**Background**

Laboratories that fill 96-well and 384-well plates with hand pipettes lose time and mix up wells. They need a 96-channel pipetting workstation for the bench, which draws and dispenses in 96 wells at once, with two pieces of labware in reach. We expect to sell 300 a year.

**Goals**

- 0.5 to 300 µL in every channel, on the 9 mm well pitch. A full 300 µL draw takes 2 s at most.
- It takes 96 disposable tips from their tray together and sheds them together. The tips have a 5.1 mm bore at the seal and project 45 to 60 mm below the nozzles. Seating all 96 takes 1,000 N.
- If a person supplies that force, 60 N at the hand must do. The control must survive 200 N.
- Two labware positions for ANSI/SLAS plates (127.76 x 85.48 mm) and blocks up to 44 mm high; 1 kg of filled labware. Tips reach the bottom of a standard 96-well microplate. 384-well plates are filled in four passes.
- Two working heights can be preset.
- Bringing tips and labware together by hand takes no more than 25 N, and nothing drops when let go.
- The instrument knows when tips are clamped and when labware is at either working height.

**Constraints**

- Parked: 400 x 400 x 600 mm high. In use, moving parts may sweep 550 mm of width and 650 mm of height.
- 25 kg at most, for two people to lift.
- Dry indoor laboratory; 100 to 240 V through an IEC 60320 C14 inlet; IEC 61010-1.
- Controlled by an existing wireless handheld, 123 x 59 x 6 mm, which charges at 5 V on the instrument.
- 75,000 approaches of tips to labware in its life.
- Works cost: 7,000 euros.

**Design reasoning**

**1. Three loads, far apart in size**

Seating tips takes 1,000 N, about 10 N a tip. The pistons' seals drag an estimated 160 N in all when running and 480 N after standing. Labware weighs 10 N. Each load gets its own mechanism, so that the largest doesn't size the others.

**2. The labware moves and the head stays**

A head that travels over two fixed plates would take block, pistons, motor and clamp with it, an estimated 8 kg. Table and slider weigh about 2 kg. So a table lifts the labware, and a slider on it changes the two nests. Both are worked by hand: two motor axes fewer serve the cost aim.

**3. The seating force stays inside the head**

Pressing the tips on with the table would save a clamp. But the rods stand 88.5 mm behind the channels: 1,000 N x 88.5 mm, shared by two pairs of ball bushings at most 30 mm apart, is 1,475 N or more on each, against a rating of 390 N. Instead, a loading frame carries the tip tray in two grooved rails. Links pull the rails up to cranks in the side plates, which stand on the deck that holds the nozzles. Table and base feel nothing.

The frame is 6.5 mm aluminium, 5 mm under the tray. Along a row of holes 79 - 8 x 6 = 31 mm of that floor is left. Alone it would take the 17.4 N·m of bending at 135 MPa, half the yield of 6061-T6.

**4. A crank that locks past its dead centre**

- A 5 mm crank turned 120° lifts the frame 6.9 mm. Its torque is at most 1,000 N x 5 mm = 5 N·m. With an estimated 2.3 N·m of hub friction and 1.3 N·m for weight and springs, that is 32 N at the handle, 265 mm out, before friction in the cranks. A powered press would cost more and isn't needed.
- Locked, the crank stands 5° past dead centre, so the tips' load holds it shut.
- Opened, it lowers a stripper plate on the rails to 0.6 mm below the nozzles, which pushes the tips off.
- Disc springs press a washer on bronze at each hub, so that the lever stays where it is let go.
- 200 N at the handle is 53 N·m. Two steel stops at 22 mm radius take 1,200 N each. The shafts are 42CrMo4 with a 9 mm square, which sees about 180 MPa in shear if both sides share.

**5. Piston size and stroke**

A 4 mm piston has an area of 12.57 mm² and needs 23.9 mm for 300 µL. At 15 mm/s that is 1.6 s. A 3 mm piston would need 42 mm and 2.8 s. A 5 mm piston with the same seal cord would leave 1.5 mm between glands, where 4 mm leaves 2.5 mm. The travel is 30 mm, 4 mm of it below home to blow out the last drop.

**6. Ninety-six pistons in step**

If the piston plate tilts by 0.1 mm, channels differ by 1.3 µL. One central screw would leave that to the guides. Four 8 x 2 ball screws at the corners, tied by one toothed belt, hold the plate level.

- Resolution: 200 steps and a 2:1 belt give 5 µm a step, so 0.5 µL is eight steps.
- Force: the NEMA 23 motor is held to 0.66 A peak, 0.23 N·m. Doubled, less 0.08 N·m of drag and at 90 % efficiency, that is about 1,070 N at rest, rated as 1,050 N, against 480 N. At full speed an estimated 510 N is left, rated as 450 N, against 160 N.
- Bearings: disc springs preload each screw's pair with 190 N. The seals pull 480 / 4 = 120 N, so the screw has no end play.
- No brake: the seals' drag holds the pistons' weight.

**7. Seals that don't shift at reversal**

A seal that creeps in its gland spoils small volumes. Each O-ring, 4 x 1.5, sits in a 6.5 mm gland, squeezed 17 %. A sprung acetal ring holds it on the floor with 8 N, against 5 N of drag at most. Below, each nozzle screws into the block and carries one O-ring, which a 5.1 mm tip squeezes by 20 %.

**8. A table that neither drops nor tires the hand**

- Travel is 130 mm. Down, the nest floor lies 170 mm under the nozzles, so a 44 mm block passes 60 mm tips with 65 mm to spare. Up, it lies 40 mm under them, so 45 mm tips reach a microplate's wells.
- Two ball bushings run on each hardened rod. 100 N on the middle of the slider's front edge puts 300 N on a bushing if the rods share; they are rated 390 N, which the same load at the slider's ends would exceed.
- A 15 N constant-force spring carries most of the empty table's weight, and a one-way damper on its drum slows the fall. Three leaves of 0.2 mm, coiled to 48 mm, bend to 193,000 x 0.2 / 48 = 800 MPa. One 0.6 mm strip would see 2,400 MPa and not last 75,000 lifts.
- A dog on the table meets two stops that clamp in one slotted rail. The lower stop's pin pulls out to let the dog pass. A sensor over the dog, like the upper stop's, would bar its way, so the lower stop's stands on an ear of its block, 3 mm behind the dog's path.
- A knob at the front locks the table to the right rod.

**9. Two nests, 135 mm apart**

The slider runs on a profile rail in front and a glide bar behind. A ball plunger clicks every 4.5 mm. A step in each nest lets a plate shift by half a well pitch for 384 wells. Below the step the nest holds a plate fast, so a loose aluminium adapter, 5.5 - 2.5 = 3 mm thick, fills it up to the step. One lies in each nest; two fingers in its hole lift it out for other labware.

**10. Mains low, radio high**

Inlet and switches sit on a panel fixed to the base, so they stay put when the column cover comes off. Supply and main board stand above them in the column. A polycarbonate guard separates mains wiring from the dog's slot, and the metal panels have earth leads. The radio lies under a plastic cap, because steel would screen it. The handheld charges in a dock on top. The head's leads run in snap-in clips, clear of the screws.

**Making 300 a year**

- Frame, head and table plates: 6061 milled from plate, with each plate's critical bores in one set-up. Castings would need tools that 300 sets a year hardly repay.
- Covers: 1.5 mm steel, laser-cut, rolled round large corners and powder-coated.
- Nozzles, pistons and pressure rings: 28,800 a year each, so they are turned, headed and moulded.
- Cap, dock hump, dock frame and front panel: moulded ABS V0 with 1° of draft, because they need bosses, tabs and curved faces.
- Motor, screws, bearings, belt, bushings, profile rail, springs for balance and preload, supply and sensors are bought.

**Assembly**

1. Screw the stop rail to the right upright and dowel both uprights to the base; add supply, main board and balance drum.
2. Build the head on a clean bench: nozzles, seals, side plates, clamp, piston plate. Bolt it between the uprights.
3. Fit the inner wall and table; drop the rods through from above; add dog, spring band, guard and mains panel.
4. Fit the top plate with its motor, set the screw preload and lay the belt.
5. Fit cap, covers and front panel, then stop knobs, lever, loading frame and adapters.

**Service**

- Tip O-rings are changed from below, and a 2 mm key in the nose removes a nozzle once the clamp is off.
- Lifting the cap opens the belt.
- The link pins have a pulling thread, so the clamp comes off.

**Check against the brief**

- 0.5 to 300 µL: stroke met, 327 µL above home; accuracy at 0.5 µL to be tested.
- 2 s draw: 1.6 s plus ramps; to be tested.
- Seating at 1,000 N with 60 N at the hand: 32 N plus crank friction; to be tested.
- Shedding all tips together: to be tested.
- 200 N proof load: to be tested. If both stops share, each shaft sees about 180 MPa; if one bears alone, about 360 MPa, not far from yield. How they share must be worked out from their play before release.
- Labware: met for plates in both nests, 128.3 x 86 mm; 44 mm blocks to be tested. One in the waiting nest clears the head cover by only 0.5 mm at full lift, so the tolerances between them must be summed; on an adapter left in, it strikes the cover 2.5 mm short of that, so the adapter must come out first. Under the head, the rails stop such a block 17 mm short of full lift, so short tips don't reach its bottom.
- 1 kg payload: met; at the slider's corner it adds at most 10 x (145.5 + 241.5) / 24 / 2 = 81 N on a bushing if the rods share. Someone leaning on the slider's end with 100 N would overload the bushings. That stays open: taller towers must set them further apart.
- Microplate bottom: met; at full lift 45 mm tips would end 5 mm below the nest's floor.
- 384 wells: met. On the adapter a plate can shift by 90 - 85.48 = 4.52 mm one way and 132.3 - 127.76 = 4.54 mm the other, against 4.5 mm. Its tolerance of 0.25 mm moves it by 0.13 mm.
- Two preset heights: met, each from 2 to 130 mm of lift.
- 25 N approach: about 15 N, or 16.6 N with both adapters in, plus friction; to be tested. Let go, the loaded table should sink at 0.15 m/s, or 0.17 m/s with both adapters in; to be tested. If the buyer counts that as a drop, which is to be asked, a brake must hold the table.
- Sensing: met for the clamp, by an inductive sensor at the lever's stop and an optical one that sees frame and tray, and for both height stops, by an optical one each. The lower one's eye lies 1.5 mm under the dog's top when the dog meets the pin.
- Parked size: met, 348 wide, 339 deep, 525 high, within 400 x 400 x 600. Sweep: met, 483 wide, 567 high, within 550 and 650.
- Mass: met, 20.8 kg of 25. An estimated 90 N straight down on the open lever, 231 mm ahead of the front feet, lifts the rear feet, and so does 90 x 231 / 562 = 37 N pulled forward on the upright lever, 562 mm up; stripping should need under 30 N. So the base has two 5.5 mm holes outside the covers, to screw it to the bench before use. They lie 90 mm behind the front feet: with 200 N pulled forward on the upright lever, each screw holds (200 - 37) x 562 / 90 / 2, about 510 N.
- Supply and inlet: met, 100 to 240 V through a C14. 5 V dock: plug and lead are drawn, but the board's 5 V converter isn't in the model yet. Handheld: the radio is wireless LAN; whether the handheld is too must be asked. IEC 61010-1: to be tested.
- 75,000 approaches: to be tested.
- Cost: not costed; the parts must be priced against 7,000 euros. Hand-worked clamp and table, one motor, and plates and covers without dedicated tools serve it.

design.py (build123d, millimetres) builds the pieces and their assembly, and ends with product, the parts list, where each made piece names the folder of its shop programs. Part 1 of 5:

FILE: design.py
"""96-channel pipetting workstation with a lifting table and a two-position slider.

x runs toward the operator, y to the operator's right and z up from the bench.
x = y = 0 is the middle of the 96 channels.
"""

from functools import cache
from math import asin, atan2, cos, degrees, hypot, radians, sin, tan

from build123d import *


# Fits and threads
PRESS = 0.02  # a press-fit hole is this much under its pin or bush
RUN = 0.04  # play of a running fit, taken off the shaft
LEAD_IN = 0.4
PITCH = {2.5: 0.45, 3: 0.5, 4: 0.7, 5: 0.8, 8: 1.25}
CLEAR = {2.5: 2.9, 3: 3.4, 4: 4.5, 5: 5.5}
DRILL_POINT = 140
DOWEL = 4
CLIP_GROOVE_D, CLIP_GROOVE_W, CLIP_T = 6, 0.75, 0.7  # DIN 6799 - 6

# Skin
REAR, FRONT, HALF, CORNER, SHEET = -242, 57, 85, 20, 1.5
INSIDE = HALF - SHEET
SEAM_X, SEAM_GAP, SEAM_NOTCH_Z, SEAM_NOTCH_R = -65.5, 0.5, 402, 1
COVER_Z, HEAD_COVER_Z = 12.5, 233
THROAT_X, THROAT_R, HEAD_COVER_R = -104, 24, 14
CAP_H, SHELL, CAP_EDGE, DRAFT = 34.5, 3, 2.5, 1
HUMP_FRONT, HUMP_HALF, HUMP_TOP = 46.5, 59, 525
HUMP_BACK, HUMP_FACE, HUMP_SIDE = 46, 74, 8  # slopes of back and front, lean of the sides
CROWN_X, CROWN_R, HUMP_EDGE = -18, 68, 12
PANEL_HALF, PANEL_T, PANEL_WALL, PANEL_Z, PANEL_H, PANEL_R = 62, 11, 2.5, 260, 152, 8
PANEL_SCREW_X, PANEL_SCREW_Z = 61, 331
SLOT_X, SLOT_W = -123, 13

# Frame
FOOT_D, FOOT_H, BASE_T, BASE_EDGE = 22, 6, 17, 1.5
BASE_TOP = FOOT_H + BASE_T
BASE_HALF, BASE_NOSE, BASE_NOSE_R, BASE_FLARE = 107.5, 93.5, 250, (-86, -66)
NOTCH_X, NOTCH_Y = 26, 21  # finger room round the lock knob
FEET = [(-224, -66), (-224, 66), (40, -94), (12, 94)]
BENCH_HOLES = [(-64, -93), (-64, 93)]  # outside the covers, and behind the slider's edge for the screwdriver
DECK_Z, DECK_T, TOP_Z, TOP_T = 254, 12, 403, 10
DECK_TOP, CAP_Z = DECK_Z + DECK_T, TOP_Z + TOP_T
CAP_TOP = CAP_Z + CAP_H
BASE_COVER_SCREWS = [(-204, 19), (-110.5, 19)]
THROAT_SCREW, HEAD_COVER_SCREW = (-78, 260), (-53, 260)
TOP_COVER_SCREWS = [(-205, 408.5), (-72, 408.5)]
FRONT_SCREWS = [(-40, 406.5), (40, 406.5)]  # behind the front panel
WALL_IN, WALL_T = 74, 8  # uprights and side plates
WALL_MID, WALL_OUT = WALL_IN + WALL_T / 2, WALL_IN + WALL_T
UPRIGHT_X, UPRIGHT_W, UPRIGHT_H = -183, 90, TOP_Z - BASE_TOP
UPRIGHT_SCREWS, UPRIGHT_DOWELS = (-36, 0, 36), (-15, 15)
CROSS_Z, CROSS_H, CROSS_SCREWS = (162.5, 333.5), 115, (-42.5, 42.5)
SIDE_REAR, SIDE_STEP, SIDE_FRONT, SIDE_LOW = -132, -43, 35, 48
SIDE_FOOT_SCREWS, SIDE_TOP_SCREWS, SIDE_DOWELS, TOP_DOWEL_X = (-125, -30, 29), (-122, -52), (-108, -40), -95
SPOTFACE = 4.2  # depth of an M4 head in the uprights
BASE_SPOTFACE, ROD_SPOTFACE = 7, 5
INNER_WALL_X, FLANGE_W = -103, 16
INNER_WALL_SCREWS = [(-114, -55), (-114, 55)]
WALL_GAP, WALL_SPACER_D, WALL_SPACER_L = 1, 6, 4  # the inner wall ends under the deck, and its upper flange floats on two spacers
INNER_WALL_H = DECK_Z - BASE_TOP - WALL_GAP
TAB_W, TAB_T = 14, 2

# Pipetting head
CHANNEL_PITCH, CHANNEL_ROWS, CHANNEL_COLUMNS = 9, 8, 12  # ANSI/SLAS 4 well pattern
CHANNELS = [((i - (CHANNEL_ROWS - 1) / 2) * CHANNEL_PITCH, (j - (CHANNEL_COLUMNS - 1) / 2) * CHANNEL_PITCH)
            for i in range(CHANNEL_ROWS) for j in range(CHANNEL_COLUMNS)]
BLOCK_X, BLOCK_Y, BLOCK_R, BLOCK_Z, BLOCK_H = 38, 56, 6, 242.5, 48.5
BLOCK_TOP = BLOCK_Z + BLOCK_H
BLOCK_EAR_X, BLOCK_EAR_Y = 50, 34
BORE_D, BORE_DEPTH, GLAND_D, GLAND_DEPTH, SEAL_CORD = 4.2, 40.5, 6.5, 7.5, 1.5  # the reamed gland squeezes a ring 4 x 1.5 by 17 %, one with the thinnest cord by 11 %
SEAL_Z = BLOCK_TOP - GLAND_DEPTH + SEAL_CORD / 2
PRESSURE_RING_D, PRESSURE_RING_BORE, PRESSURE_CONE = 6.3, 4.3, 30
SEAL_SPRING_D, SEAL_SPRING_WIRE, SEAL_SPRING_COILS, SEAL_SPRING_FREE, SEAL_SPRING_FITTED = 6.1, 0.6, 3, 8, 4.5  # 8 N, against 5 N of drag at most
PRESSURE_RING_TOP = BLOCK_TOP - SEAL_SPRING_FITTED - SEAL_Z
SEAL_PLATE_T, SEAL_HOLE, SEAL_DOWEL, SEAL_DOWEL_SEAT = 4, 4.4, 3, 6
GASKET_T, CONE_SEAT_D, CONE_SEAT = 1, 5, 0.8
CONE_Z = BLOCK_Z - CONE_SEAT
CONE_STUD, CONE_RELIEF, CONE_FLANGE_D, CONE_FLANGE_T, CONE_SOCKET = 7.5, 1.1, 7.5, 1.2, 2
CONE_SHANK_D, CONE_SHANK, CONE_NOSE_D, CONE_LENGTH, CONE_BORE, CONE_MOUTH = 5.6, 8, 5, 13.5, 1.5, 2
CONE_MOUTH_DEPTH, CONE_KEY = 11, 2.05
CONE_GROOVE_D, CONE_GROOVE_W, CONE_GROOVE_AT = 3.5, 1.5, 10.5  # for an O-ring 3.5 x 1, with room to spread under the tip
PISTON_D, PISTON_L = 4, 57  # 300 microlitres are 23.9 mm of stroke
PISTON_HEAD_D, PISTON_HEAD_T, PISTON_NECK_R, PISTON_TIP_D, PISTON_TIP, PISTON_HOLE = 6, 1.3, 0.25, 3.2, 1, 4.3
RETAINER_X, RETAINER_Y, RETAINER_T, RETAINER_FOOT_D, RETAINER_FOOT, MAT_T = 37, 54, 4, 5.5, 3, 2
PISTON_PLATE_Z, PISTON_PLATE_T, STROKE_DOWN, STROKE_UP = 300, 12, 4, 26
PISTON_PLATE_TOP = PISTON_PLATE_Z + PISTON_PLATE_T
STANDOFF_D, STANDOFF_SEAT, STANDOFF_THREAD = 8, 3, 15
STOP_CLIPS = (PISTON_PLATE_Z - STROKE_DOWN - CLIP_T, PISTON_PLATE_TOP + STROKE_UP)
STANDOFF_L = TOP_Z - DECK_TOP + 2 * STANDOFF_SEAT
BUSH_D, BUSH_L = 10, 12
LEAD, NUT_D, NUT_L, NUT_FLANGE_D, NUT_FLATS, NUT_FLANGE_T, NUT_SCREW = 2, 14, 16, 27, 18, 4, 10.5  # ball screw 8 x 2 and its flanged nut
DECK_BEARING_D, DECK_BEARING_W, BEARING_D, BEARING_W = 13, 4, 16, 5  # F695 in the deck, F625 in the top plate
BEARING_FLANGE, INNER_RING_D, RACEWAY_D, JOURNAL_D = 1, 7.6, 6.6, 5
BEARING_SPACER_D, BEARING_SPACER_T, BEARING_SPACER_NOSE = 11, 2, 0.8
PRELOAD_DISC, PRELOAD_FITTED = (10, 5.2, 0.4, 0.7), 0.5  # DIN 2093 B 10: outside, bore, thickness, free height; fitted, it gives 190 N
PRELOAD_Z = TOP_Z - BEARING_FLANGE - BEARING_SPACER_T - PRELOAD_FITTED  # where the two discs meet
SCREW_SHOULDER_Z = PRELOAD_Z - PRELOAD_FITTED - BEARING_SPACER_T
BELT_Z, BELT_W, BELT_BACK, BELT_PITCH, PITCH_LINE = 421, 6, 1.27, 3, 0.38  # GT3, 3 mm pitch
SCREW_TEETH, MOTOR_TEETH, PULLEY_HUB = 32, 16, 11.5
MOTOR_X, MOTOR_W, MOTOR_L, MOTOR_HOLES, MOTOR_PILOT, MOTOR_SHAFT = -81, 56.4, 56, 47.14, 38.1, 6.35  # NEMA 23
MOTOR_FLANGE, MOTOR_HOLE_D, ENCODER_D, ENCODER_L, TENSION = 5, 5.1, 40, 14, 4
IDLERS, IDLER_D, IDLER_W, IDLER_BORE = [(-48.5, 12), (-48.5, -12)], 16, 9, 6


def corners(x, y):
    return [(x, y), (x, -y), (-x, -y), (-x, y)]


def both_sides(xs, y):
    return [(x, side * y) for side in (1, -1) for x in xs]


BLOCK_SCREWS = corners(44.5, 24)
SEAL_SCREWS = [(x, y) for x in (-27, 27) for y in (-45, 0, 45)]  # also the piston retainer's
SEAL_DOWELS = [(0, -45), (0, 45)]
STANDOFFS = corners(47, 58)
GUIDES = STANDOFFS[::2]
LEAD_SCREWS = corners(27, 64)
NUT_SCREWS = [(x + dx, y) for x, y in LEAD_SCREWS for dx in (-NUT_SCREW, NUT_SCREW)]
MOTOR_SCREWS = [(MOTOR_X + x, y) for x, y in corners(MOTOR_HOLES / 2, MOTOR_HOLES / 2)]

# Lever and tip clamp
PIVOT_Z, LEVER_ANGLE, LEVER_SWING = 297, 46, 120
LEVER_L, LEVER_W, LEVER_T, LEVER_IN, ELBOW_R, LEVER_EDGE = 270, 30, 10, 97, 22, 2
CROSSBAR_HALF = LEVER_IN + LEVER_T - ELBOW_R
TONGUE_L, TONGUE_W, TONGUE_SCREWS = 15, 10, (4, 11)
SQUARE, HUB_RECESS, KEY_L, KEY_W, KEY_T = 9, 4, 36, 18, 4.5
STRIP_FRONT, STRIP_UP, STRIP_DOWN, STRIP_R, STRIP_T, STRIP_BULGE = 30, 8, 18.5, 5.5, 3.5, 14.5
STRIP_SCREWS = [(-13.5, 4), (13.5, 4)]
SHAFT_D, PIVOT_BUSH_D, PIVOT_BUSH_L = 12, 14, 17
THROW, OVER_CENTRE, CRANK_PIN_D = 5, 5, 8
WEB_R, WEB_T, WEB_Y, LUG_W, STOP_RADIUS, STOP_PLAY = 10, 4.5, 73, 14, 22, 0.2
STOP_PIN_D, STOP_PIN_L, STOP_SPIGOT_D, STOP_SPIGOT_L = 10, 8.5, 6.5, 1.4
HUB_DISC, HUB_DISC_FITTED = (25, 12.2, 0.7, 1.6), 1  # DIN 2093 C 25: outside, bore, thickness, free height; two behind each hub
THRUST_D, THRUST_T, BRAKE_D, BRAKE_T = 24, 1.5, 26, 1.5
BRAKE_SQUARE = SQUARE + 0.1  # the brake washer slides along the shaft's square
THRUST_PIN_D, THRUST_PIN_L, THRUST_PIN_OUT, THRUST_PIN_AT = 2.5, 5, 0.8, 9.5  # under the pivot
THRUST_Y = LEVER_IN - 2 * HUB_DISC_FITTED - BRAKE_T - THRUST_T
LINK_L, LINK_T, LINK_Y, LINK_PIN_D, LINK_PIN_Z, LINK_SCREW_Y = 57, 6, 65, 6, 245, 71.4
CRANK_PIN_L, CLIP_AT = 8.7, 6.7
# The rails end 1.6 short of the plate that waits in the other nest; only their forks, up in the head cover, are wider.
RAIL_REAR, RAIL_FRONT, RAIL_IN, RAIL_T, RAIL_Z, RAIL_H = -53.5, 59.5, 58.5, 11, 215.5, 19
LEDGE, MOUTH_X, MOUTH_H, RAIL_BROW, LUG_R, FORK_W = 6, 42, 8, 50, 7, 16
FRAME_REAR, FRAME_FRONT, FRAME_HALF, FRAME_T, FRAME_PLAY = -48.5, 67.5, 65, 6.5, 0.3
FRAME_Z = RAIL_Z + LEDGE
FRAME_LEAD, FRAME_LEAD_L, FLARE, FLARE_L = 2, 10, 2, 15  # lead-ins on the frame's rear corners and in the grooves
FRAME_PIN_D, FRAME_PIN_Y, FRAME_KEY, FRAME_KEY_Y = 3, 61, 8, 56.5  # the left pin stands forward, in a notch of the frame
FRAME_PINS = {1: (FRAME_REAR - FRAME_PIN_D / 2, FRAME_PIN_Y), -1: (FRAME_REAR + FRAME_KEY - FRAME_PIN_D / 2, -FRAME_PIN_Y)}
MAGNET_D, MAGNET_L, MAGNET_Y, MAGNET_GAP, MAGNET_PIN_D, MAGNET_PIN_L = 5, 5, 25, 0.2, 6, 18
MAGNETS = [(-MAGNET_Y, FRAME_T / 2), (MAGNET_Y, FRAME_T / 2)]
MAGNET_PINS = both_sides([FRAME_REAR - MAGNET_GAP - MAGNET_PIN_D / 2], MAGNET_Y)
GRIP_RIBS, GRIP_GROOVE, GRIP_DEPTH, GRIP_RELIEF = (51, 55, 59, 63), 1.8, 0.8, 2
TRAY_X, TRAY_Y, TRAY_DEPTH, TIP_HOLE = 39.5, 57.5, 1.5, 6
STRIPPER_Z, STRIPPER_T, STRIPPER_X, STRIPPER_HOLE = RAIL_Z + RAIL_H, 5, 52, 6.4
STRIPPER_TAIL, STRIPPER_TAIL_HALF = -60, 33
STRIPPER_TOP = STRIPPER_Z + STRIPPER_T
STRIPPER_SCREWS, CLAMP_POSTS, POST_D, POST_L, POST_PLAY = corners(30, 62.5), corners(46, 44), 8, 35.5, 0.15
SPRING_D, SPRING_WIRE, SPRING_COILS, SPRING_FREE, SPRING_FITTED = 11, 0.9, 6, 30, DECK_Z - STRIPPER_TOP

# Lifting table
ROD_X, ROD_Y, ROD_D, ROD_SEAT, TABLE_TRAVEL = -88.5, 69.5, 8, 8, 130
RODS = [(ROD_X, -ROD_Y), (ROD_X, ROD_Y)]
ROD_L = DECK_TOP - BASE_TOP + ROD_SEAT
CARRIAGE_Z, TOWER, TOWER_H, CARRIAGE_FRONT = 24, 25, 55, -25
SHELF_Z, TABLE_Z, TABLE_T = 34.5, 41.5, 9.5
TABLE_TOP = TABLE_Z + TABLE_T
TABLE_REAR, TABLE_FRONT, TABLE_HALF, TABLE_EDGE = -75.5, 60, ROD_Y + TOWER / 2, 1
TABLE_NOTCH_X, TABLE_NOTCH_Y = -72.5, 53  # round the towers
BALL_BUSH_D, BALL_BUSH_L, BUSH_SPACER_L = 15, 24, 6
UPPER_BUSH_Z = CARRIAGE_Z + TOWER_H - BALL_BUSH_L
LOWER_BUSH_Z = (UPPER_BUSH_Z - BUSH_SPACER_L - BALL_BUSH_L, UPPER_BUSH_Z - BALL_BUSH_L)  # left and right: the yoke takes the right spacer's room
TABLE_SCREWS = both_sides((-66, -33), 45)
LOCK_Y, LOCK_Z, LOCK_KNOB_D, LOCK_KNOB_X, LOCK_KNOB_L = 63.5, 30, 20, 45, 44
SHOE_W, SHOE_L, SHOE_T, SHOE_NOSE, SHOE_FLOOR, SHOE_PLAY = 8, 14, 4.3, 2.5, 1.5, 0.2
SHOE_X = ROD_X + ROD_D / 2 * 2 ** 0.5 - (ROD_Y - LOCK_Y) + SHOE_W / 2 - SHOE_NOSE  # its 45 degree face touches the right rod
LOCK_SHAFT_L, LOCK_THREAD, LOCK_SOCKET, LOCK_SET_SCREW, LOCK_BORE = 136, 13.5, 20, 8, 8.2
YOKE_X, YOKE_Y, YOKE_T, YOKE_H, YOKE_FLOAT = (-96, -53), (52, 77), 6, 12, 0.3
YOKE_CHANNEL_X, YOKE_NUT, YOKE_WINDOW, YOKE_WINDOW_W = -90.5, (-72, -62), (-62, -56.5), 17.5
EYE_X, EYE_W = (-50, -40), 14  # the carriage's bearing for the lock shaft
HANGER_X, HANGER_T, HANGER_W = 15, 14, 29
HANGER_SCREWS = [(HANGER_X, LOCK_Y - 9), (HANGER_X, LOCK_Y + 9)]
DOG_Y, DOG_Z, DOG_W, DOG_H, DOG_TIP = 28, 48, 6, 12, -79  # the dog's blade
DOG_REAR, DOG_FRONT, DOG_LEFT, DOG_RIGHT = -120, -110, -10, 56.5  # its bar
ANVIL_REAR, ANVIL_Y = -130, (32, 49)  # its two steps for the stops
DOG_SCREWS, SPRING_EYE_Z = [(-96, DOG_Y), (-84, DOG_Y)], DOG_Z + DOG_H / 2
DRUM_X, DRUM_Z, DRUM_D, DRUM_W, DRUM_FLANGE_D, AXLE_D, AXLE_FLAT = -149, 222, 55, 57, 59, 8, 0.8
BAND_W, BAND_T, DRUM_SEAT = 50, 0.6, 51  # three leaves of 0.2
DAMPER_D, DAMPER_H, DAMPER_EAR_T, DAMPER_HUB, DAMPER_SCREWS = 34, 8, 2, 14, [(-21, 0), (21, 0)]
GUARD_T, GUARD_Z, GUARD_TOP, GUARD_SCREWS = 2, 27, 119, [(-65, 112), (65, 112)]

# Height stops
UPPER_STOP_Z, LOWER_STOP_Z, LOWEST_STOP_Z = 203, 167, 60
KNOB_D, KNOB_NECK_D, KNOB_Y, KNOB_END, KNOB_CAP_D, KNOB_CAP_T = 14, 12, 88, 104, 12, 1.5
PIN_HEAD_D, PIN_HEAD_Y, PIN_HEAD_L, PIN_TRAVEL = 7, 98, 21, 8
STOP_RAIL_T, STOP_RAIL_X, STOP_RAIL_Z, STOP_RAIL_NOTCH, STOP_SLOT = 4, (-152, -111), (36, 224), (-140, 210), 8.2
STOP_RAIL_SCREWS = [(UPRIGHT_X + 38, z) for z in (50, 125, 200)]
STOP_W, STOP_T, STOP_SHORT, STOP_LONG, STOP_BOSS_Z, STOP_BOSS_L = 20, 12, 7.5, 18, 12.5, STOP_RAIL_T + 0.4
STOP_FACE = WALL_IN - STOP_RAIL_T
FINGER_D, FINGER_Y, PIN_D, PIN_IN_Y, STEM_D, PIN_SHOULDER_Y = 6, 44, 4, 50, 3, 84
# The pin's step lies so far under the finger's that, with the blocks together, both stops give the same height.
FINGER_STEP = UPPER_STOP_Z - FINGER_D / 2 - TABLE_TRAVEL
PIN_STEP = UPPER_STOP_Z - 2 * STOP_SHORT - PIN_D / 2 - TABLE_TRAVEL

# Slider
SLIDER_HALF_X, SLIDER_L, SLIDER_T, SLIDER_Z, SLIDER_R, SLIDER_AT = 57, 348, 9, 55, 6, -9
NEST_PITCH, NEST_L, NEST_W, NEST_STEP, NEST_PLAY, GRID = 135, 128.3, 86, 2.5, 0.5, 4.5  # ANSI/SLAS 1 plate, 127.76 x 85.48
NEST_DEPTH = 5.5  # at full lift a block 44 high in the waiting nest stays under the head cover
ADAPTER_HOLE = 30  # for two fingers
HANDLE_SLOT, HANDLE_HALF, HANDLE_T = (151, 167), 48, 4
GUIDE_X, GUIDE_L, GUIDE_H, GUIDE_BLOCKS = 48, 275, 10, (-50, 50)  # MGN9
GUIDE_SCREWS = [(GUIDE_X, y) for y in (-120, -80, -20, 20, 80, 120)]
GUIDE_BLOCK_SCREWS = [(GUIDE_X + dx, y + dy) for y in GUIDE_BLOCKS for dx, dy in corners(7.5, 5)]
GLIDE_REAR, GLIDE_FRONT, GLIDE_HALF, GLIDE_SCREWS = TABLE_REAR, -28, 9, [(-48, 0), (-35, 0)]
BUFFER_D, BUFFER_H = 8, 3.5
BUFFERS = [(-50, side * (NEST_PITCH / 2 + GLIDE_HALF + BUFFER_D / 2)) for side in (-1, 1)]
INDEX_L, INDEX_W, INDEX_T, INDEX_HOLE, INDEX_SCREWS, DETENT_BALL = 292, 10, 2, 2.5, [(0, -141), (0, 141)], 5

# Dock and electrics
DOCK_X, DOCK_Z, DOCK_TILT, DOCK_W, DOCK_L, DOCK_H, DOCK_SILL = 29, 455, 20, 66, 85, 10.5, 12
HANDHELD_W = 59.5  # for a handheld of 123 x 59 x 6; the lever's crossbar passes 26 over its upper end
DOCK_SCREWS = both_sides((DOCK_SILL / 2,), 20)
BOSS_DEPTHS = {-106: 11, 39.5: 15}  # x of a pair of bosses, and how deep they are cored
HUMP_SCREWS, BOSS_D, BOSS_HOLE = both_sides(BOSS_DEPTHS, 42), 5.8, 2.3
MAINS_X, MAINS_HALF, MAINS_H, MAINS_SCREWS, MAINS_WINDOW = REAR + SHEET + 0.3, 63, 62, [(-230, -28), (-230, 28)], (-58, 58, 30, 70, 3)
INLET, INLET_HOLE, INLET_SCREWS = (0, 50), (27.4, 31.4), 18  # IEC 60320 C14
ROCKERS, ROCKER_HOLE = [(45, 50), (-45, 50)], (19.2, 12.9)
MAINS_STUD, COVER_STUD, HEAD_STUD, WALL_STUD = (-40, 75), (-25, 96), (-28, 389), (-30, 42)
BASE_EARTHS, DECK_EARTH = [(-198, -20), (-165, -45)], (-140, -50)
VENTS = [(y, z) for z in (165, 330) for y in range(-40, 41, 10)]
SUPPLY_Z, SUPPLY_SCREWS, SUPPLY_SPOTFACE = 164.5, [(-16.5, 15.5), (16.5, 15.5)], 3
BOARD_L, BOARD_W, BOARD_T, SPACER_L = 110, 80, 1.6, 8
BOARD_HOLES = corners(BOARD_L / 2 - 5, BOARD_W / 2 - 5)
LAMP_Z, LAMP_L, LAMP_W, LAMP_HOLES, LAMP_STANDOFF = 370, 44, 24, [(-17, 0), (17, 0)], 4
LENS_D, GROMMET, GROMMET_HOLE = 8, (-1, 392), 14  # the lamp's plug and an earth lug pass the grommet
RADIO_X = -190
RADIO_SCREWS = [(RADIO_X, -16), (RADIO_X, 16)]
SENSOR_L, SENSOR_W, SENSOR_T, SENSOR_HOLES, SENSOR_EYES = 20, 12, 10, (-6.5, 6.5), (-4, 4)
HOME_SENSOR, STOP_SENSOR_Z, STOP_SENSOR_OUT = (-49, 308), 6, 15  # both of short range; the home sensor's lower eye and the stop sensor's front eye are wired
LOWER_SENSOR, STOP_EAR_T = (16, 7.5), 7  # how far the lower stop's sensor lies behind and under the pin; its upper eye is wired, and the ear passes the rail's screws
LEVER_SENSOR_D, LEVER_SENSOR_L, LEVER_SENSOR_GAP, LEVER_CLIP = 4, 25, 0.5, (-54, 372)  # it switches at 1 mm: 2 degrees from the lock
FRAME_SENSOR = (-63, 227.5)  # its lower eye sees the frame, its upper eye the code on the tray; each has an output of its own
BRACKET_X, BRACKET_W, BRACKET_IN, BRACKET_T, BRACKET_H = -65, 20, 57, 19, 37.5
BRACKET_SCREWS = [(BRACKET_X - 5, 71), (BRACKET_X + 5, 71)]
CABLE_HOLE, CAP_CABLE_HOLE = 12, (-100, -26)
DECK_CABLE_HOLES, TOP_CABLE_HOLES = [(-215, -55), (-166, -55), (-166, 55), (-63, 50), (-170, 38)], [(-222, 11), (-222, -33)]
SOCKETS = {"supply": (36, -31), "lever": (24, -31), "home": (10, -31), "frame": (-4, -31), "encoder": (-18, -31), "stop": (-32, -31), "lower stop": (-46, -22),
           "motor": (-32, 31), "radio": (-11, 31), "lamp": (7, 31), "service": (21, 31), "dock": (33, 31)}  # on the main board
LAMP_SOCKET = (0, -8)
CABLE_CLIP, LOOM_CLIP, CLIP_WALL, CLIP_TAB = 3.2, 4.8, 1, 5  # bores of the two snap-in clips; the screw stands CLIP_TAB beside the bore
# Where a cable passes through a clip: on the deck, under the top plate, on the lower cross plate, and on two bosses under the cap
DECK_CLIPS = [(-199, -SOCKETS[name][0]) for name in ("lever", "home", "frame", "encoder", "stop", "lower stop")]
LAMP_CLIP, MOTOR_CLIP, SUPPLY_CLIP = (-160, -7), (-160, 32), (57, 0)
FRONT_CLIPS = [(-105, -38), (-60, -38), (-5, GROMMET[0]), (30, GROMMET[0])]  # past the motor, then midway between the screws
DOCK_CLIPS, CLIP_BOSS_H = [(x, CAP_CABLE_HOLE[1]) for x in (-125, -185)], 8

UP, DOWN, RIGHT, LEFT, FORE, AFT = (0, 0, 1), (0, 0, -1), (0, 1, 0), (0, -1, 0), (1, 0, 0), (-1, 0, 0)


# Places and features

def place(origin, z_dir=UP, x_dir=None):
    return Plane(origin, x_dir or (RIGHT if z_dir[0] else FORE), z_dir).location


def on(way, level, points):
    """Places on the face that looks this way at this level; points are the two other coordinates."""
    axis = [abs(v) for v in way].index(1)
    return [place((*p[:axis], level, *p[axis:]), way) for p in points]


def on_flanks(half, points):
    """The same (x, z) points on the right and on the left face."""
    return on(RIGHT, half, points) + on(LEFT, -half, points)


def moved(points, du=0, dv=0):
    return [(u + du, v + dv) for u, v in points]


def clip_screws(spots, bore, side):
    """The screws of the cable clips at these spots, with their tabs toward this side in y."""
    return moved(spots, dv=side * (bore / 2 + CLIP_TAB))


def polar(radius, angle):
    return radius * cos(radians(angle)), radius * sin(radians(angle))


def side_plane(y):
    """For a sketch in (x, z) at this y; it extrudes toward -y."""
    return Plane.XZ.offset(-y)


class Outline(BaseSketchObject):
    """A polygon through (x, y) or (x, y, corner radius)."""

    def __init__(self, *points, mode=Mode.ADD):
        spots, marks, edges = [Vector(p[:2]) for p in points], [], []
        for k, (here, point) in enumerate(zip(spots, points)):
            back, ahead = (spots[k - 1] - here).normalized(), (spots[(k + 1) % len(spots)] - here).normalized()
            r, half = point[2] if len(point) > 2 else 0, radians(back.get_angle(ahead)) / 2
            crest = here + (back + ahead).normalized() * (r / sin(half) - r) if r else here
            marks.append((here + back * (r / tan(half)), crest, here + ahead * (r / tan(half))))
        for before, (start, crest, end) in zip(marks[-1:] + marks, marks):
            if (start - before[2]).length > 1e-6:
                edges.append(Edge.make_line(before[2], start))
            if (end - start).length > 1e-6:
                edges.append(Edge.make_three_point_arc(start, crest, end))
        face = Face(Wire(edges))
        super().__init__(face if face.normal_at().Z > 0 else -face, mode=mode)


class Span(Outline):
    """A rectangle between limits, with rounded corners."""

    def __init__(self, x0, x1, y0, y1, r=0, mode=Mode.ADD):
        super().__init__((x0, y0, r), (x1, y0, r), (x1, y1, r), (x0, y1, r), mode=mode)


class Round(BasePartObject):
    """A body of revolution about z through (diameter, z); it is closed along the axis unless it is a ring."""

    def __init__(self, *points, ring=False, mode=Mode.ADD):
        rim = list(points) if ring else [(0, points[0][1]), *points, (0, points[-1][1])]
        section = Face(Wire.make_polygon([(d / 2, 0, z) for d, z in dict.fromkeys(rim)]))
        super().__init__(Solid.revolve(section, 360, Axis.Z), mode=mode)


class Tube(Round):
    def __init__(self, outer, bore, z0, z1, mode=Mode.ADD):
        super().__init__((bore, z0), (outer, z0), (outer, z1), (bore, z1), ring=True, mode=mode)


def point_of(d):
    return d / 2 / tan(radians(DRILL_POINT / 2))


class Drilled(Round):
    """A hole down -z: with a lead-in chamfer, a counterbore (diameter, depth) or a drill's point if asked."""

    def __init__(self, d, depth, lead=0, head=None, point=False):
        mouth = [(head[0], 0), (head[0], -head[1]), (d, -head[1])] if head else [(d + 2 * lead, 0), (d, -lead)]
        super().__init__(*mouth, (d, -depth), (0, -depth - point * point_of(d)), mode=Mode.SUBTRACT)


class Tapped(Round):
    """A thread down -z; a blind one has its pilot hole three pitches deeper."""

    def __init__(self, size, depth, through=False):
        core, floor = size - PITCH[size], -depth - 3 * PITCH[size]
        pilot = [] if through else [(core, -depth), (core, floor), (0, floor - point_of(core))]
        super().__init__((size, 0), (size, -depth), *pilot, mode=Mode.SUBTRACT)


SINK = (6.8 - CLEAR[3]) / 2  # depth of the countersink for ISO 10642 M3
SINK_M4 = (9.1 - CLEAR[4]) / 2


# Frame

def body_outline():
    """The plan of the plates that the covers are screwed to."""
    return REAR + SHEET + 0.3, FRONT - SHEET, -INSIDE, INSIDE, CORNER - 1


def make_base():
    rear, _, _, _, corner = body_outline()
    with BuildPart() as base:
        with BuildSketch() as plan:
            Outline((rear, -INSIDE, corner), (BASE_FLARE[0], -INSIDE, 12), (BASE_FLARE[1], -BASE_HALF, 25),
                    (BASE_NOSE + 1, -BASE_HALF), (BASE_NOSE + 1, NOTCH_Y), (NOTCH_X, NOTCH_Y, 14), (NOTCH_X, BASE_HALF, 6),
                    (BASE_FLARE[1], BASE_HALF, 25), (BASE_FLARE[0], INSIDE, 12), (rear, INSIDE, corner))
            with Locations((BASE_NOSE - BASE_NOSE_R, 0)):
                Circle(BASE_NOSE_R, mode=Mode.INTERSECT)
            fillet(plan.vertices().sort_by_distance((BASE_NOSE, -BASE_HALF, 0))[0], 28)
            fillet(plan.vertices().sort_by_distance((BASE_NOSE, NOTCH_Y, 0))[0], 6)
        extrude(amount=BASE_T)
        fillet(base.edges().group_by(Axis.Z)[-1], BASE_EDGE)
        with Locations(*on(DOWN, 0, both_sides([UPRIGHT_X + x for x in UPRIGHT_SCREWS], WALL_MID))):
            Drilled(CLEAR[4], BASE_T, head=(8, BASE_SPOTFACE))
        with Locations(*on(DOWN, 0, RODS)):
            Drilled(CLEAR[4], BASE_T - ROD_SEAT, head=(8, ROD_SPOTFACE))
        with Locations(*on(DOWN, 0, FEET)):
            Tapped(5, 10)
        with Locations(*on(UP, BASE_T, BENCH_HOLES)):
            Drilled(CLEAR[5], BASE_T, lead=LEAD_IN)
        with Locations(*on(UP, BASE_T, RODS)):
            Drilled(ROD_D + 0.02, ROD_SEAT, lead=LEAD_IN)
        with Locations(*on(UP, BASE_T, both_sides([UPRIGHT_X + x for x in UPRIGHT_DOWELS], WALL_MID))):
            Drilled(DOWEL - PRESS, BASE_T, lead=LEAD_IN)
        with Locations(*on(UP, BASE_T, INNER_WALL_SCREWS + MAINS_SCREWS + BASE_EARTHS)):
            Tapped(4, 9)
        with Locations(*on_flanks(INSIDE, moved(BASE_COVER_SCREWS, dv=-FOOT_H))):
            Tapped(4, 10)
    return base.part


def upright_cross_screws():
    """(x from the upright's middle, z) of the screws into deck, cross plates and drum axle."""
    deck = [(x, DECK_Z + DECK_T / 2) for x in UPRIGHT_SCREWS]
    return deck + [(0, z + dz) for z in CROSS_Z for dz in CROSS_SCREWS] + [(DRUM_X - UPRIGHT_X, DRUM_Z)]


def make_upright():
    """The outer face is +y. Its holes are symmetric, so one piece serves both sides"""
    screws = {(side * x, z - BASE_TOP) for x, z in upright_cross_screws() for side in (1, -1)}
    rail = [(side * (x - UPRIGHT_X), z - BASE_TOP) for x, z in STOP_RAIL_SCREWS for side in (1, -1)]
    with BuildPart() as upright:
        with BuildSketch(side_plane(WALL_T / 2)):
            Span(-UPRIGHT_W / 2, UPRIGHT_W / 2, 0, UPRIGHT_H)
        extrude(amount=WALL_T)
        with Locations(*on(RIGHT, WALL_T / 2, sorted(screws))):
            Drilled(CLEAR[4], WALL_T, head=(8, SPOTFACE))
        with Locations(*on(RIGHT, WALL_T / 2, rail)):
            Tapped(4, WALL_T, through=True)
        with Locations(*on(RIGHT, WALL_T / 2, [(x, DECK_Z + DECK_T / 2 - BASE_TOP) for x in UPRIGHT_DOWELS])):
            Drilled(DOWEL - PRESS, WALL_T, lead=LEAD_IN)
        ends = [(x, 0) for x in UPRIGHT_SCREWS]
        with Locations(*on(DOWN, 0, ends), *on(UP, UPRIGHT_H, ends)):
            Tapped(4, 12)
        with Locations(*on(DOWN, 0, [(x, 0) for x in UPRIGHT_DOWELS])):
            Drilled(DOWEL + 0.02, 9, lead=LEAD_IN, point=True)
    return upright.part


def make_cross_plate():
    """The lower one carries the supply and the guard, the upper one the main board"""
    with BuildPart() as plate:
        with BuildSketch():
            Rectangle(2 * WALL_IN, CROSS_H)
            with Locations((-38, 0), (38, 0)):
                RectangleRounded(28, 44, 8, mode=Mode.SUBTRACT)
        extrude(amount=WALL_T / 2, both=True)
        with Locations(*on(DOWN, -WALL_T / 2, SUPPLY_SCREWS)):
            Drilled(CLEAR[3], WALL_T, head=(6, SUPPLY_SPOTFACE))
        with Locations(*on(UP, WALL_T / 2, BOARD_HOLES + moved([SUPPLY_CLIP], du=LOOM_CLIP / 2 + CLIP_TAB) + moved(GUARD_SCREWS, dv=-CROSS_Z[0]))):
            Tapped(3, WALL_T, through=True)
        ends = [(y, 0) for y in CROSS_SCREWS]
        with Locations(*on(FORE, WALL_IN, ends), *on(AFT, -WALL_IN, ends)):
            Tapped(4, 10)
    return plate.part


def make_deck():
    """Carries the whole head and the rods' upper ends"""
    _, front, _, _, corner = body_outline()
    rear, step = UPRIGHT_X - UPRIGHT_W / 2, SIDE_REAR - 1
    with BuildPart() as deck:
        with BuildSketch():
            Outline((rear, -WALL_IN), (step, -WALL_IN, 4), (step, -INSIDE), (front, -INSIDE, corner),
                    (front, INSIDE, corner), (step, INSIDE), (step, WALL_IN, 4), (rear, WALL_IN))
            Span(-BLOCK_X - 0.05, BLOCK_X + 0.05, -BLOCK_Y - 0.05, BLOCK_Y + 0.05, BLOCK_R - 0.5, mode=Mode.SUBTRACT)
            with Locations((0, LINK_Y), (0, -LINK_Y)):
                SlotOverall(26, LINK_T + 2, mode=Mode.SUBTRACT)
        extrude(amount=DECK_T)
        with Locations(*on(UP, DECK_T, LEAD_SCREWS)):
            Drilled(DECK_BEARING_D - 0.01, DECK_T, lead=0.3)
        with Locations(*on(UP, DECK_T, CLAMP_POSTS)):
            Drilled(BUSH_D - PRESS, DECK_T, lead=LEAD_IN)
        with Locations(*on(UP, DECK_T, RODS)):
            Drilled(ROD_D + 0.02, DECK_T, lead=LEAD_IN)
        with Locations(*on(UP, DECK_T, both_sides(SIDE_DOWELS, WALL_MID))):
            Drilled(DOWEL - PRESS, DECK_T, lead=LEAD_IN)
        with Locations(*on(UP, DECK_T, STANDOFFS)):
            Drilled(CLEAR[4], DECK_T, head=(STANDOFF_D, STANDOFF_SEAT))
        with Locations(*on(UP, DECK_T, BLOCK_SCREWS + both_sides(SIDE_FOOT_SCREWS, WALL_MID))):
            Drilled(CLEAR[4], DECK_T)
        with Locations(*on(UP, DECK_T, BRACKET_SCREWS)):
            Drilled(CLEAR[3], DECK_T)
        with Locations(*on(UP, DECK_T, DECK_CABLE_HOLES), *on(DOWN, 0, DECK_CABLE_HOLES)):
            Drilled(CABLE_HOLE, DECK_T, lead=2 * LEAD_IN)
        with Locations(*on(UP, DECK_T, [*INNER_WALL_SCREWS, DECK_EARTH])):
            Tapped(4, DECK_T, through=True)
        with Locations(*on(UP, DECK_T, clip_screws(DECK_CLIPS, CABLE_CLIP, 1))):
            Tapped(3, 7)
        with Locations(*on_flanks(WALL_IN, [(UPRIGHT_X + x, DECK_T / 2) for x in UPRIGHT_SCREWS]),
                       *on_flanks(INSIDE, moved([THROAT_SCREW, HEAD_COVER_SCREW], dv=-DECK_Z))):
            Tapped(4, 10)
        with Locations(*on_flanks(WALL_IN, [(UPRIGHT_X + x, DECK_T / 2) for x in UPRIGHT_DOWELS])):
            Drilled(DOWEL + 0.02, 9, lead=LEAD_IN, point=True)
        with Locations(*on_flanks(INSIDE, [(ROD_X, DECK_T / 2)])):
            Tapped(4, INSIDE - ROD_Y, through=True)
    return deck.part


STOP_ANGLE = 180 - LEVER_SWING / 2
STOP_UP, STOP_FORWARD = polar(STOP_RADIUS, STOP_ANGLE)  # of the lever's stop from the pivot, when locked
LEVER_SENSOR_X, LEVER_SENSOR_Z = round(STOP_FORWARD), PIVOT_Z + round(STOP_UP) + STOP_PIN_D / 2 + LEVER_SENSOR_GAP


def make_side_plate():
    """Closes the clamp load between pivot and deck. Its curved slot stops the lever, and a sensor looks into the locked end"""
    height, pivot, face = TOP_Z - DECK_TOP, PIVOT_Z - DECK_TOP, WALL_T / 2
    swing = LEVER_SWING - 2 * degrees(STOP_PLAY / STOP_RADIUS)
    with BuildPart() as plate:
        with BuildSketch(side_plane(face)):
            Outline((SIDE_REAR, 0), (SIDE_FRONT, 0), (SIDE_FRONT, SIDE_LOW, 12), (SIDE_STEP, SIDE_LOW, 20),
                    (SIDE_STEP, height), (SIDE_REAR, height))
            Span(SIDE_REAR + 18, SIDE_STEP - 22, 26, height - 26, 10, mode=Mode.SUBTRACT)
            SlotArc(Edge.make_circle(STOP_RADIUS, Plane((0, pivot, 0)), 270 - swing / 2, 270 + swing / 2), STOP_PIN_D + 2 * STOP_PLAY, mode=Mode.SUBTRACT)
        extrude(amount=WALL_T)
        with Locations(*on(RIGHT, face, [(0, pivot)])):
            Drilled(PIVOT_BUSH_D - PRESS, WALL_T, lead=LEAD_IN)
        with Locations(*on(RIGHT, face, moved(STRIP_SCREWS, dv=pivot))):
            Drilled(CLEAR[3], WALL_T)
        with Locations(*on(RIGHT, face, moved([*[(HOME_SENSOR[0], HOME_SENSOR[1] + dz) for dz in SENSOR_HOLES], *clip_screws([LEVER_CLIP], CABLE_CLIP, -1)], dv=-DECK_TOP))):
            Tapped(3, WALL_T, through=True)
        with Locations((LEVER_SENSOR_X, 0, SIDE_LOW)):
            Drilled(LEVER_SENSOR_D + 0.1, SIDE_LOW - pivot - STOP_UP - 2, lead=0.3)
        with Locations(*on(FORE, SIDE_FRONT, [(0, pivot)])):
            Tapped(3, SIDE_FRONT - LEVER_SENSOR_X, through=True)
        with Locations(*on(DOWN, 0, [(x, 0) for x in SIDE_FOOT_SCREWS]), *on(UP, height, [(x, 0) for x in SIDE_TOP_SCREWS])):
            Tapped(4, 12)
        with Locations(*on(DOWN, 0, [(x, 0) for x in SIDE_DOWELS]), (TOP_DOWEL_X, 0, height)):
            Drilled(DOWEL + 0.02, 9, lead=LEAD_IN, point=True)
    return plate.part


TOP_SCREWS = both_sides([UPRIGHT_X + x for x in UPRIGHT_SCREWS] + list(SIDE_TOP_SCREWS), WALL_MID) + STANDOFFS
TOP_CLIP_SCREWS = clip_screws([LAMP_CLIP], CABLE_CLIP, -1) + clip_screws([MOTOR_CLIP, *FRONT_CLIPS], LOOM_CLIP, -1)
TOP_DOWELS, MOTOR_SPOTFACE = both_sides([TOP_DOWEL_X], WALL_MID), 5


def make_top_plate():
    """Motor and lead screws hang from it, and it is dowelled to the side plates. The belt lies on it, and the motor's slots tension it"""
    with BuildPart() as plate:
        with BuildSketch():
            Span(*body_outline())
            with Locations(*both_sides([x for x, _ in TOP_COVER_SCREWS], INSIDE - TAB_T + 4)):
                RectangleRounded(TAB_W + 7, 8, 3.1, mode=Mode.SUBTRACT)
            with Locations((MOTOR_X, 0)):
                SlotCenterToCenter(TENSION, MOTOR_PILOT + 0.2, mode=Mode.SUBTRACT)
            with Locations(*MOTOR_SCREWS):
                SlotCenterToCenter(TENSION, CLEAR[5], mode=Mode.SUBTRACT)
        extrude(amount=TOP_T)
        with BuildSketch(Plane.XY.offset(TOP_T)):
            with Locations(*MOTOR_SCREWS):
                SlotCenterToCenter(TENSION, 9.5)
        extrude(amount=-MOTOR_SPOTFACE, mode=Mode.SUBTRACT)
        with Locations(*on(UP, TOP_T, LEAD_SCREWS), *on(DOWN, 0, LEAD_SCREWS)):
            Drilled(BEARING_D - 0.01, TOP_T, lead=0.3)
        with Locations(*on(UP, TOP_T, TOP_SCREWS)):
            Drilled(CLEAR[4], TOP_T)
        with Locations(*on(DOWN, 0, STANDOFFS)):
            Drilled(STANDOFF_D, STANDOFF_SEAT, lead=0.3)
        with Locations(*on(DOWN, 0, TOP_DOWELS)):
            Drilled(DOWEL - PRESS, TOP_T, lead=LEAD_IN)
        with Locations(*on(UP, TOP_T, TOP_CABLE_HOLES), *on(DOWN, 0, TOP_CABLE_HOLES)):
            Drilled(CABLE_HOLE, TOP_T, lead=2 * LEAD_IN)
        with Locations(*on(UP, TOP_T, IDLERS)):
            Tapped(4, TOP_T, through=True)
        with Locations(*on(UP, TOP_T, RADIO_SCREWS + TOP_CLIP_SCREWS)):
            Tapped(3, TOP_T, through=True)
        with Locations(*on_flanks(INSIDE - TAB_T, moved(TOP_COVER_SCREWS, dv=-TOP_Z))):
            Tapped(4, 8)
        with Locations(*on(FORE, FRONT - SHEET, moved(FRONT_SCREWS, dv=-TOP_Z))):
            Tapped(3, 8)
    return plate.part


STANDOFF_GROOVES = (STOP_CLIPS[0] - DECK_TOP + STANDOFF_SEAT, STOP_CLIPS[1] + CLIP_T - CLIP_GROOVE_W - DECK_TOP + STANDOFF_SEAT)


@cache
def make_standoff():
    """Stands in seats of deck and top plate. Two of the four guide the piston plate, and stop it by clips in their grooves"""
    d = STANDOFF_D - RUN
    with BuildPart() as standoff:
        Round((d - 0.8, 0), (d, 0.4), (d, STANDOFF_L - 0.4), (d - 0.8, STANDOFF_L))
        for z in STANDOFF_GROOVES:
            Tube(STANDOFF_D, CLIP_GROOVE_D, z, z + CLIP_GROOVE_W, mode=Mode.SUBTRACT)
        with Locations(*on(DOWN, 0, [(0, 0)]), (0, 0, STANDOFF_L)):
            Tapped(4, STANDOFF_THREAD)
    return standoff.part


def make_sensor_bracket():
    with BuildPart() as bracket:
        with BuildSketch(side_plane(BRACKET_T)):
            Span(-BRACKET_W / 2, BRACKET_W / 2, -BRACKET_H, 0)
        extrude(amount=BRACKET_T)
        with Locations(*on(LEFT, 0, [(FRAME_SENSOR[0] - BRACKET_X, FRAME_SENSOR[1] - DECK_Z + dz) for dz in SENSOR_HOLES])):
            Tapped(3, 7)
        with Locations(*on(UP, 0, moved(BRACKET_SCREWS, -BRACKET_X, -BRACKET_IN))):
            Tapped(3, 9)
    return bracket.part


# Covers

COLUMN_COVER_SCREWS = [*BASE_COVER_SCREWS, THROAT_SCREW, *TOP_COVER_SCREWS]
COVER_TOP = CAP_Z - SEAM_GAP


def make_column_cover():
    with BuildPart() as cover:
        with BuildSketch():
            Span(REAR, FRONT, -HALF, HALF, CORNER)
            Span(REAR + SHEET, FRONT, -INSIDE, INSIDE, CORNER - SHEET, mode=Mode.SUBTRACT)
        extrude(amount=COVER_TOP - COVER_Z)
        with BuildSketch(side_plane(HALF + 1)):
            with Locations((0, -COVER_Z)):
                Outline((THROAT_X, 0), (THROAT_X, DECK_Z, THROAT_R), (SEAM_X, DECK_Z), (SEAM_X, CAP_TOP), (2 * FRONT, CAP_TOP), (2 * FRONT, 0))
                with Locations(*COLUMN_COVER_SCREWS):
                    Circle(CLEAR[4] / 2)
                with Locations((SEAM_X, SEAM_NOTCH_Z)):
                    Circle(SEAM_NOTCH_R)
        extrude(amount=2 * HALF + 2, mode=Mode.SUBTRACT)
        with BuildSketch(side_plane(HALF)):
            with Locations((SLOT_X, (UPPER_STOP_Z + 1 + LOWEST_STOP_Z) / 2 - COVER_Z)):
                SlotCenterToCenter(UPPER_STOP_Z + 1 - LOWEST_STOP_Z, SLOT_W, rotation=90)
        extrude(amount=SHEET, mode=Mode.SUBTRACT)
        with BuildSketch(Plane.YZ.offset(REAR)):  # window for the mains panel, earth stud and vents
            with Locations((0, -COVER_Z)):
                Span(*MAINS_WINDOW)
                with Locations(COVER_STUD):
                    Circle(2)
                with Locations(*VENTS):
                    SlotOverall(40, 3, rotation=90)
        extrude(amount=SHEET, mode=Mode.SUBTRACT)
    return cover.part


BAR_SCREWS, BAR_HALF, BAR_T, BAR_H = [(-30, PANEL_SCREW_Z), (30, PANEL_SCREW_Z)], 57.6, 8, 10

def make_head_cover():
    """It slides on from the front, round the pivot strips."""
    rear = SEAM_X + SEAM_GAP
    with BuildPart() as cover:
        with BuildSketch():
            Span(REAR, FRONT, -HALF, HALF, CORNER)
            Span(REAR, FRONT - SHEET, -INSIDE, INSIDE, CORNER - SHEET, mode=Mode.SUBTRACT)
        extrude(amount=COVER_TOP - HEAD_COVER_Z)
        with BuildSketch(side_plane(HALF + 1)):
            with Locations((0, -HEAD_COVER_Z)):
                Outline((0, 0), (0, HEAD_COVER_Z), (rear, HEAD_COVER_Z, HEAD_COVER_R), (rear, CAP_TOP), (2 * REAR, CAP_TOP), (2 * REAR, 0))
                Span(REAR, STRIP_FRONT + 0.4, PIVOT_Z - STRIP_DOWN - 0.4, PIVOT_Z + STRIP_UP + 0.4, STRIP_R + 0.4)
                with Locations(HEAD_COVER_SCREW):
                    Circle(CLEAR[4] / 2)
        extrude(amount=2 * HALF + 2, mode=Mode.SUBTRACT)
        with BuildSketch(Plane.YZ.offset(FRONT - SHEET)):  # behind the front panel
            with Locations((0, -HEAD_COVER_Z)):
                with Locations(*FRONT_SCREWS, *BAR_SCREWS):
                    Circle(CLEAR[3] / 2)
                with Locations(*moved(LAMP_HOLES, dv=LAMP_Z)):
                    Circle(2.1)
                with Locations(GROMMET):
                    Circle(GROMMET_HOLE / 2)
                with Locations(HEAD_STUD):
                    Circle(2)
        extrude(amount=SHEET, mode=Mode.SUBTRACT)
    return cover.part


def channel(flange, height):
    """The section of a sheet with two flanges toward the sign of flange."""
    web = SHEET * flange / abs(flange)
    return (flange, 0), (0, 0, 2 * SHEET), (0, height, 2 * SHEET), (flange, height), (flange, height - SHEET), (web, height - SHEET, SHEET), (web, SHEET, SHEET), (flange, SHEET)


def make_inner_wall():
    half, screws = INSIDE - 0.3, moved(INNER_WALL_SCREWS, -INNER_WALL_X)
    with BuildPart() as wall:
        with BuildSketch(side_plane(half)):
            Outline(*channel(-FLANGE_W, INNER_WALL_H))
        extrude(amount=2 * half)
        with BuildSketch(Plane.YZ):  # the dog's slot, too narrow for a finger, and the earth stud
            low = DOG_Z - BASE_TOP
            Span(DOG_Y - DOG_W / 2 - 1, DOG_Y + DOG_W / 2 + 1, low - 2, low + TABLE_TRAVEL + DOG_H + 2, 1)
            with Locations(*moved([WALL_STUD], dv=-BASE_TOP)):
                Circle(2)
        extrude(amount=-SHEET, mode=Mode.SUBTRACT)
        with Locations(*on(DOWN, 0, screws)):
            Drilled(CLEAR[4], SHEET)
        with Locations(*on(UP, INNER_WALL_H, screws)):
            Drilled(WALL_SPACER_D + 0.6, SHEET)
    return wall.part


def make_guard():
    """Shuts the mains wiring off from the dog's slot, up to the supply's case. Drawn flat: y is the height over the bench"""
    half, ear, edge = WALL_IN - 0.5, SUPPLY[0] / 2 + 1, SUPPLY_Z - SUPPLY[1] / 2 - 0.5
    with BuildPart() as guard:
        with BuildSketch():
            side = [(half, GUARD_Z, 2), (half, GUARD_TOP, 2), (ear, GUARD_TOP, 2), (ear, edge, 1)]
            Outline(*side, *[(-x, y, r) for x, y, r in reversed(side)])
            with Locations(*GUARD_SCREWS):
                Circle(CLEAR[3] / 2, mode=Mode.SUBTRACT)
        extrude(amount=GUARD_T)
    return guard.part


def make_mains_panel():
    """Carries inlet and switches, so that they stay on the base when the column cover comes off"""
    with BuildPart() as panel:
        with BuildSketch(side_plane(MAINS_HALF)):
            Outline(*channel(FLANGE_W, MAINS_H))
        extrude(amount=2 * MAINS_HALF)
        with BuildSketch(Plane.YZ):
            with Locations((0, -BASE_TOP)):
                with Locations(INLET):
                    RectangleRounded(*INLET_HOLE, 1)
                    with GridLocations(2 * INLET_SCREWS, 0, 2, 1):
                        Circle(2.1)
                with Locations(*ROCKERS):
                    Rectangle(*ROCKER_HOLE)
                with Locations(MAINS_STUD):
                    Circle(2)
        extrude(amount=SHEET, mode=Mode.SUBTRACT)
        with Locations(*on(UP, MAINS_H, moved(MAINS_SCREWS, -MAINS_X))):
            Drilled(CLEAR[4], MAINS_H)
    return panel.part


def cap_skin():
    with BuildPart() as skin:
        with BuildSketch():
            Span(REAR, FRONT, -HALF, HALF, CORNER)
        extrude(amount=CAP_H, taper=DRAFT)
        fillet(skin.edges().group_by(Axis.Z)[-1], CAP_EDGE)
    return skin.part


def cap_moulding():
    """Four tabs reach down behind the column cover."""
    ceiling = CAP_H - SHELL
    with BuildPart() as cap:
        add(cap_skin())
        with BuildSketch():
            Span(REAR + SHELL, FRONT - SHELL, SHELL - HALF, HALF - SHELL, CORNER - SHELL)
        extrude(amount=ceiling, taper=DRAFT, mode=Mode.SUBTRACT)
        fillet(cap.edges().filter_by_position(Axis.Z, ceiling - 0.01, ceiling + 0.01), 1)
        with BuildSketch(Plane.XY.offset(ceiling)):  # stiffening ribs
            with Locations((-215, 0), (-160, 0)):
                Rectangle(1.6, 2 * HALF - 1.5 * SHELL)
        extrude(amount=-5, taper=DRAFT)
        with BuildSketch(Plane.XY.offset(ceiling)):  # for the dock's cable
            with Locations(CAP_CABLE_HOLE):
                SlotOverall(2 * CABLE_HOLE, CABLE_HOLE)
        extrude(amount=SHELL, taper=DRAFT, mode=Mode.SUBTRACT)
        with Locations(*on(DOWN, ceiling, clip_screws(DOCK_CLIPS, CABLE_CLIP, -1))):  # bosses for that cable's clips
            Round((BOSS_D + 2 * CLIP_BOSS_H * tan(radians(DRAFT)), 0), (BOSS_D, CLIP_BOSS_H), (BOSS_HOLE + 0.1, CLIP_BOSS_H), (BOSS_HOLE - 0.1, 0), ring=True)
        with BuildSketch() as tabs:
            with Locations(*both_sides([x for x, _ in TOP_COVER_SCREWS], INSIDE - TAB_T / 2)):
                Rectangle(TAB_W, TAB_T)
        extrude(tabs.sketch, amount=0.5 - TOP_T, taper=0.6 * DRAFT)
        extrude(tabs.sketch, amount=ceiling, taper=-DRAFT)
        with Locations(*on(UP, CAP_H, HUMP_SCREWS)):
            Drilled(CLEAR[3], SHELL)
    return cap.part


def make_cap():
    """The column cover's upper screws pass through its tabs."""
    moulding = cap_moulding()
    with BuildPart() as cap:
        add(moulding)
        with Locations(*on_flanks(INSIDE, moved(TOP_COVER_SCREWS, dv=-CAP_Z))):
            Drilled(CLEAR[4], TAB_T)
    return cap.part


DOCK = Plane((DOCK_X, 0, DOCK_Z - CAP_TOP), x_dir=(-cos(radians(DOCK_TILT)), 0, sin(radians(DOCK_TILT))),
             z_dir=(sin(radians(DOCK_TILT)), 0, cos(radians(DOCK_TILT))))  # x runs up the slope


def hump_body(wall):
    """The hump's outer body, or with a wall the room in it."""
    height, back, face = HUMP_TOP - CAP_TOP, radians(HUMP_BACK), radians(HUMP_FACE)
    crown, r = (CROWN_X, height - CROWN_R), CROWN_R - wall
    shoulder = (crown[0] - r * sin(back), crown[1] + r * cos(back))
    front, below = HUMP_FRONT - wall / sin(face), -2 * HUMP_EDGE
    with BuildPart() as body:
        with BuildSketch(side_plane(HALF)) as side:
            Outline((shoulder[0] - (shoulder[1] - below) / tan(back), below), (2 * FRONT, below), (2 * FRONT, crown[1]), crown, shoulder)
            with Locations(crown):
                Circle(r)
            Outline((front - below / tan(face), below), (front - height / tan(face), height), (3 * FRONT, height), (3 * FRONT, below), mode=Mode.SUBTRACT)
            Span(2 * REAR, 3 * FRONT, -2 * CROWN_R, below + 1, mode=Mode.SUBTRACT)
            fillet(side.vertices().sort_by_distance((front - 56 / tan(face), 56, 0))[0], HUMP_EDGE + 2 - wall)
        extrude(amount=2 * HALF)
        with BuildSketch(Plane.YZ):
            half, lean = HUMP_HALF - wall, tan(radians(HUMP_SIDE))
            Outline((below * lean - half, below), (half - below * lean, below), (half - 2 * height * lean, 2 * height), (2 * height * lean - half, 2 * height))
        extrude(amount=-REAR, both=True, mode=Mode.INTERSECT)
        flanks = [f for f in body.faces() if abs(f.normal_at().Y) > 0.9]
        fillet([e for f in flanks for e in f.edges() if e.center().Z > below + 2], HUMP_EDGE - wall)
        split(bisect_by=Plane.XY)
        with BuildSketch(DOCK.offset(-wall)):
            Span(-wall, 2 * DOCK_L, -DOCK_W / 2 - wall - 0.3, DOCK_W / 2 + wall + 0.3)
        extrude(amount=CROWN_R, taper=-2 * DRAFT, mode=Mode.SUBTRACT)
    return body.part


def hump_moulding():
    """Four bosses take the screws from under the cap"""
    outside, inside = hump_body(0), hump_body(SHELL)
    with BuildPart() as room:
        add(inside)
        with Locations(*HUMP_SCREWS):
            Round((BOSS_D, 0), (BOSS_D + 2 * 35 * tan(radians(DRAFT)), 35), mode=Mode.SUBTRACT)
    with BuildPart() as hump:
        add(outside)
        add(room.part, mode=Mode.SUBTRACT)
        for x, y in HUMP_SCREWS:
            with Locations((x, y)):
                Round((BOSS_HOLE + 0.1, 0), (BOSS_HOLE - 0.1, BOSS_DEPTHS[x]), mode=Mode.SUBTRACT)
    return hump.part


DOCK_HOLES = [*[(CLEAR[3], p) for p in DOCK_SCREWS], (8, (DOCK_SILL / 2 + 1, 0))]


def make_dock_hump():
    """The dock lies in a well between its two cheeks."""
    moulding = hump_moulding()
    with BuildPart() as hump:
        add(moulding)
        for d, spot in DOCK_HOLES:
            with Locations(DOCK.location * Pos(spot)):
                Drilled(d, SHELL)
    return hump.part


DOCK_FLOOR, DOCK_WALL, PLUG = 3, 2, (10, 14, 7)


def dock_skin():
    with BuildPart() as skin:
        with BuildSketch():
            Span(0, DOCK_L, -DOCK_W / 2, DOCK_W / 2, 3)
        extrude(amount=DOCK_H + DOCK_WALL, taper=DRAFT)
        chamfer(skin.edges().group_by(Axis.Z)[-1], 0.6)
        with BuildSketch(Plane.XY.offset(DOCK_FLOOR + DOCK_WALL)):
            Span(DOCK_SILL, 2 * DOCK_L, -HANDHELD_W / 2, HANDHELD_W / 2, 3)
        extrude(amount=DOCK_H, taper=-DRAFT, mode=Mode.SUBTRACT)
    return skin.part
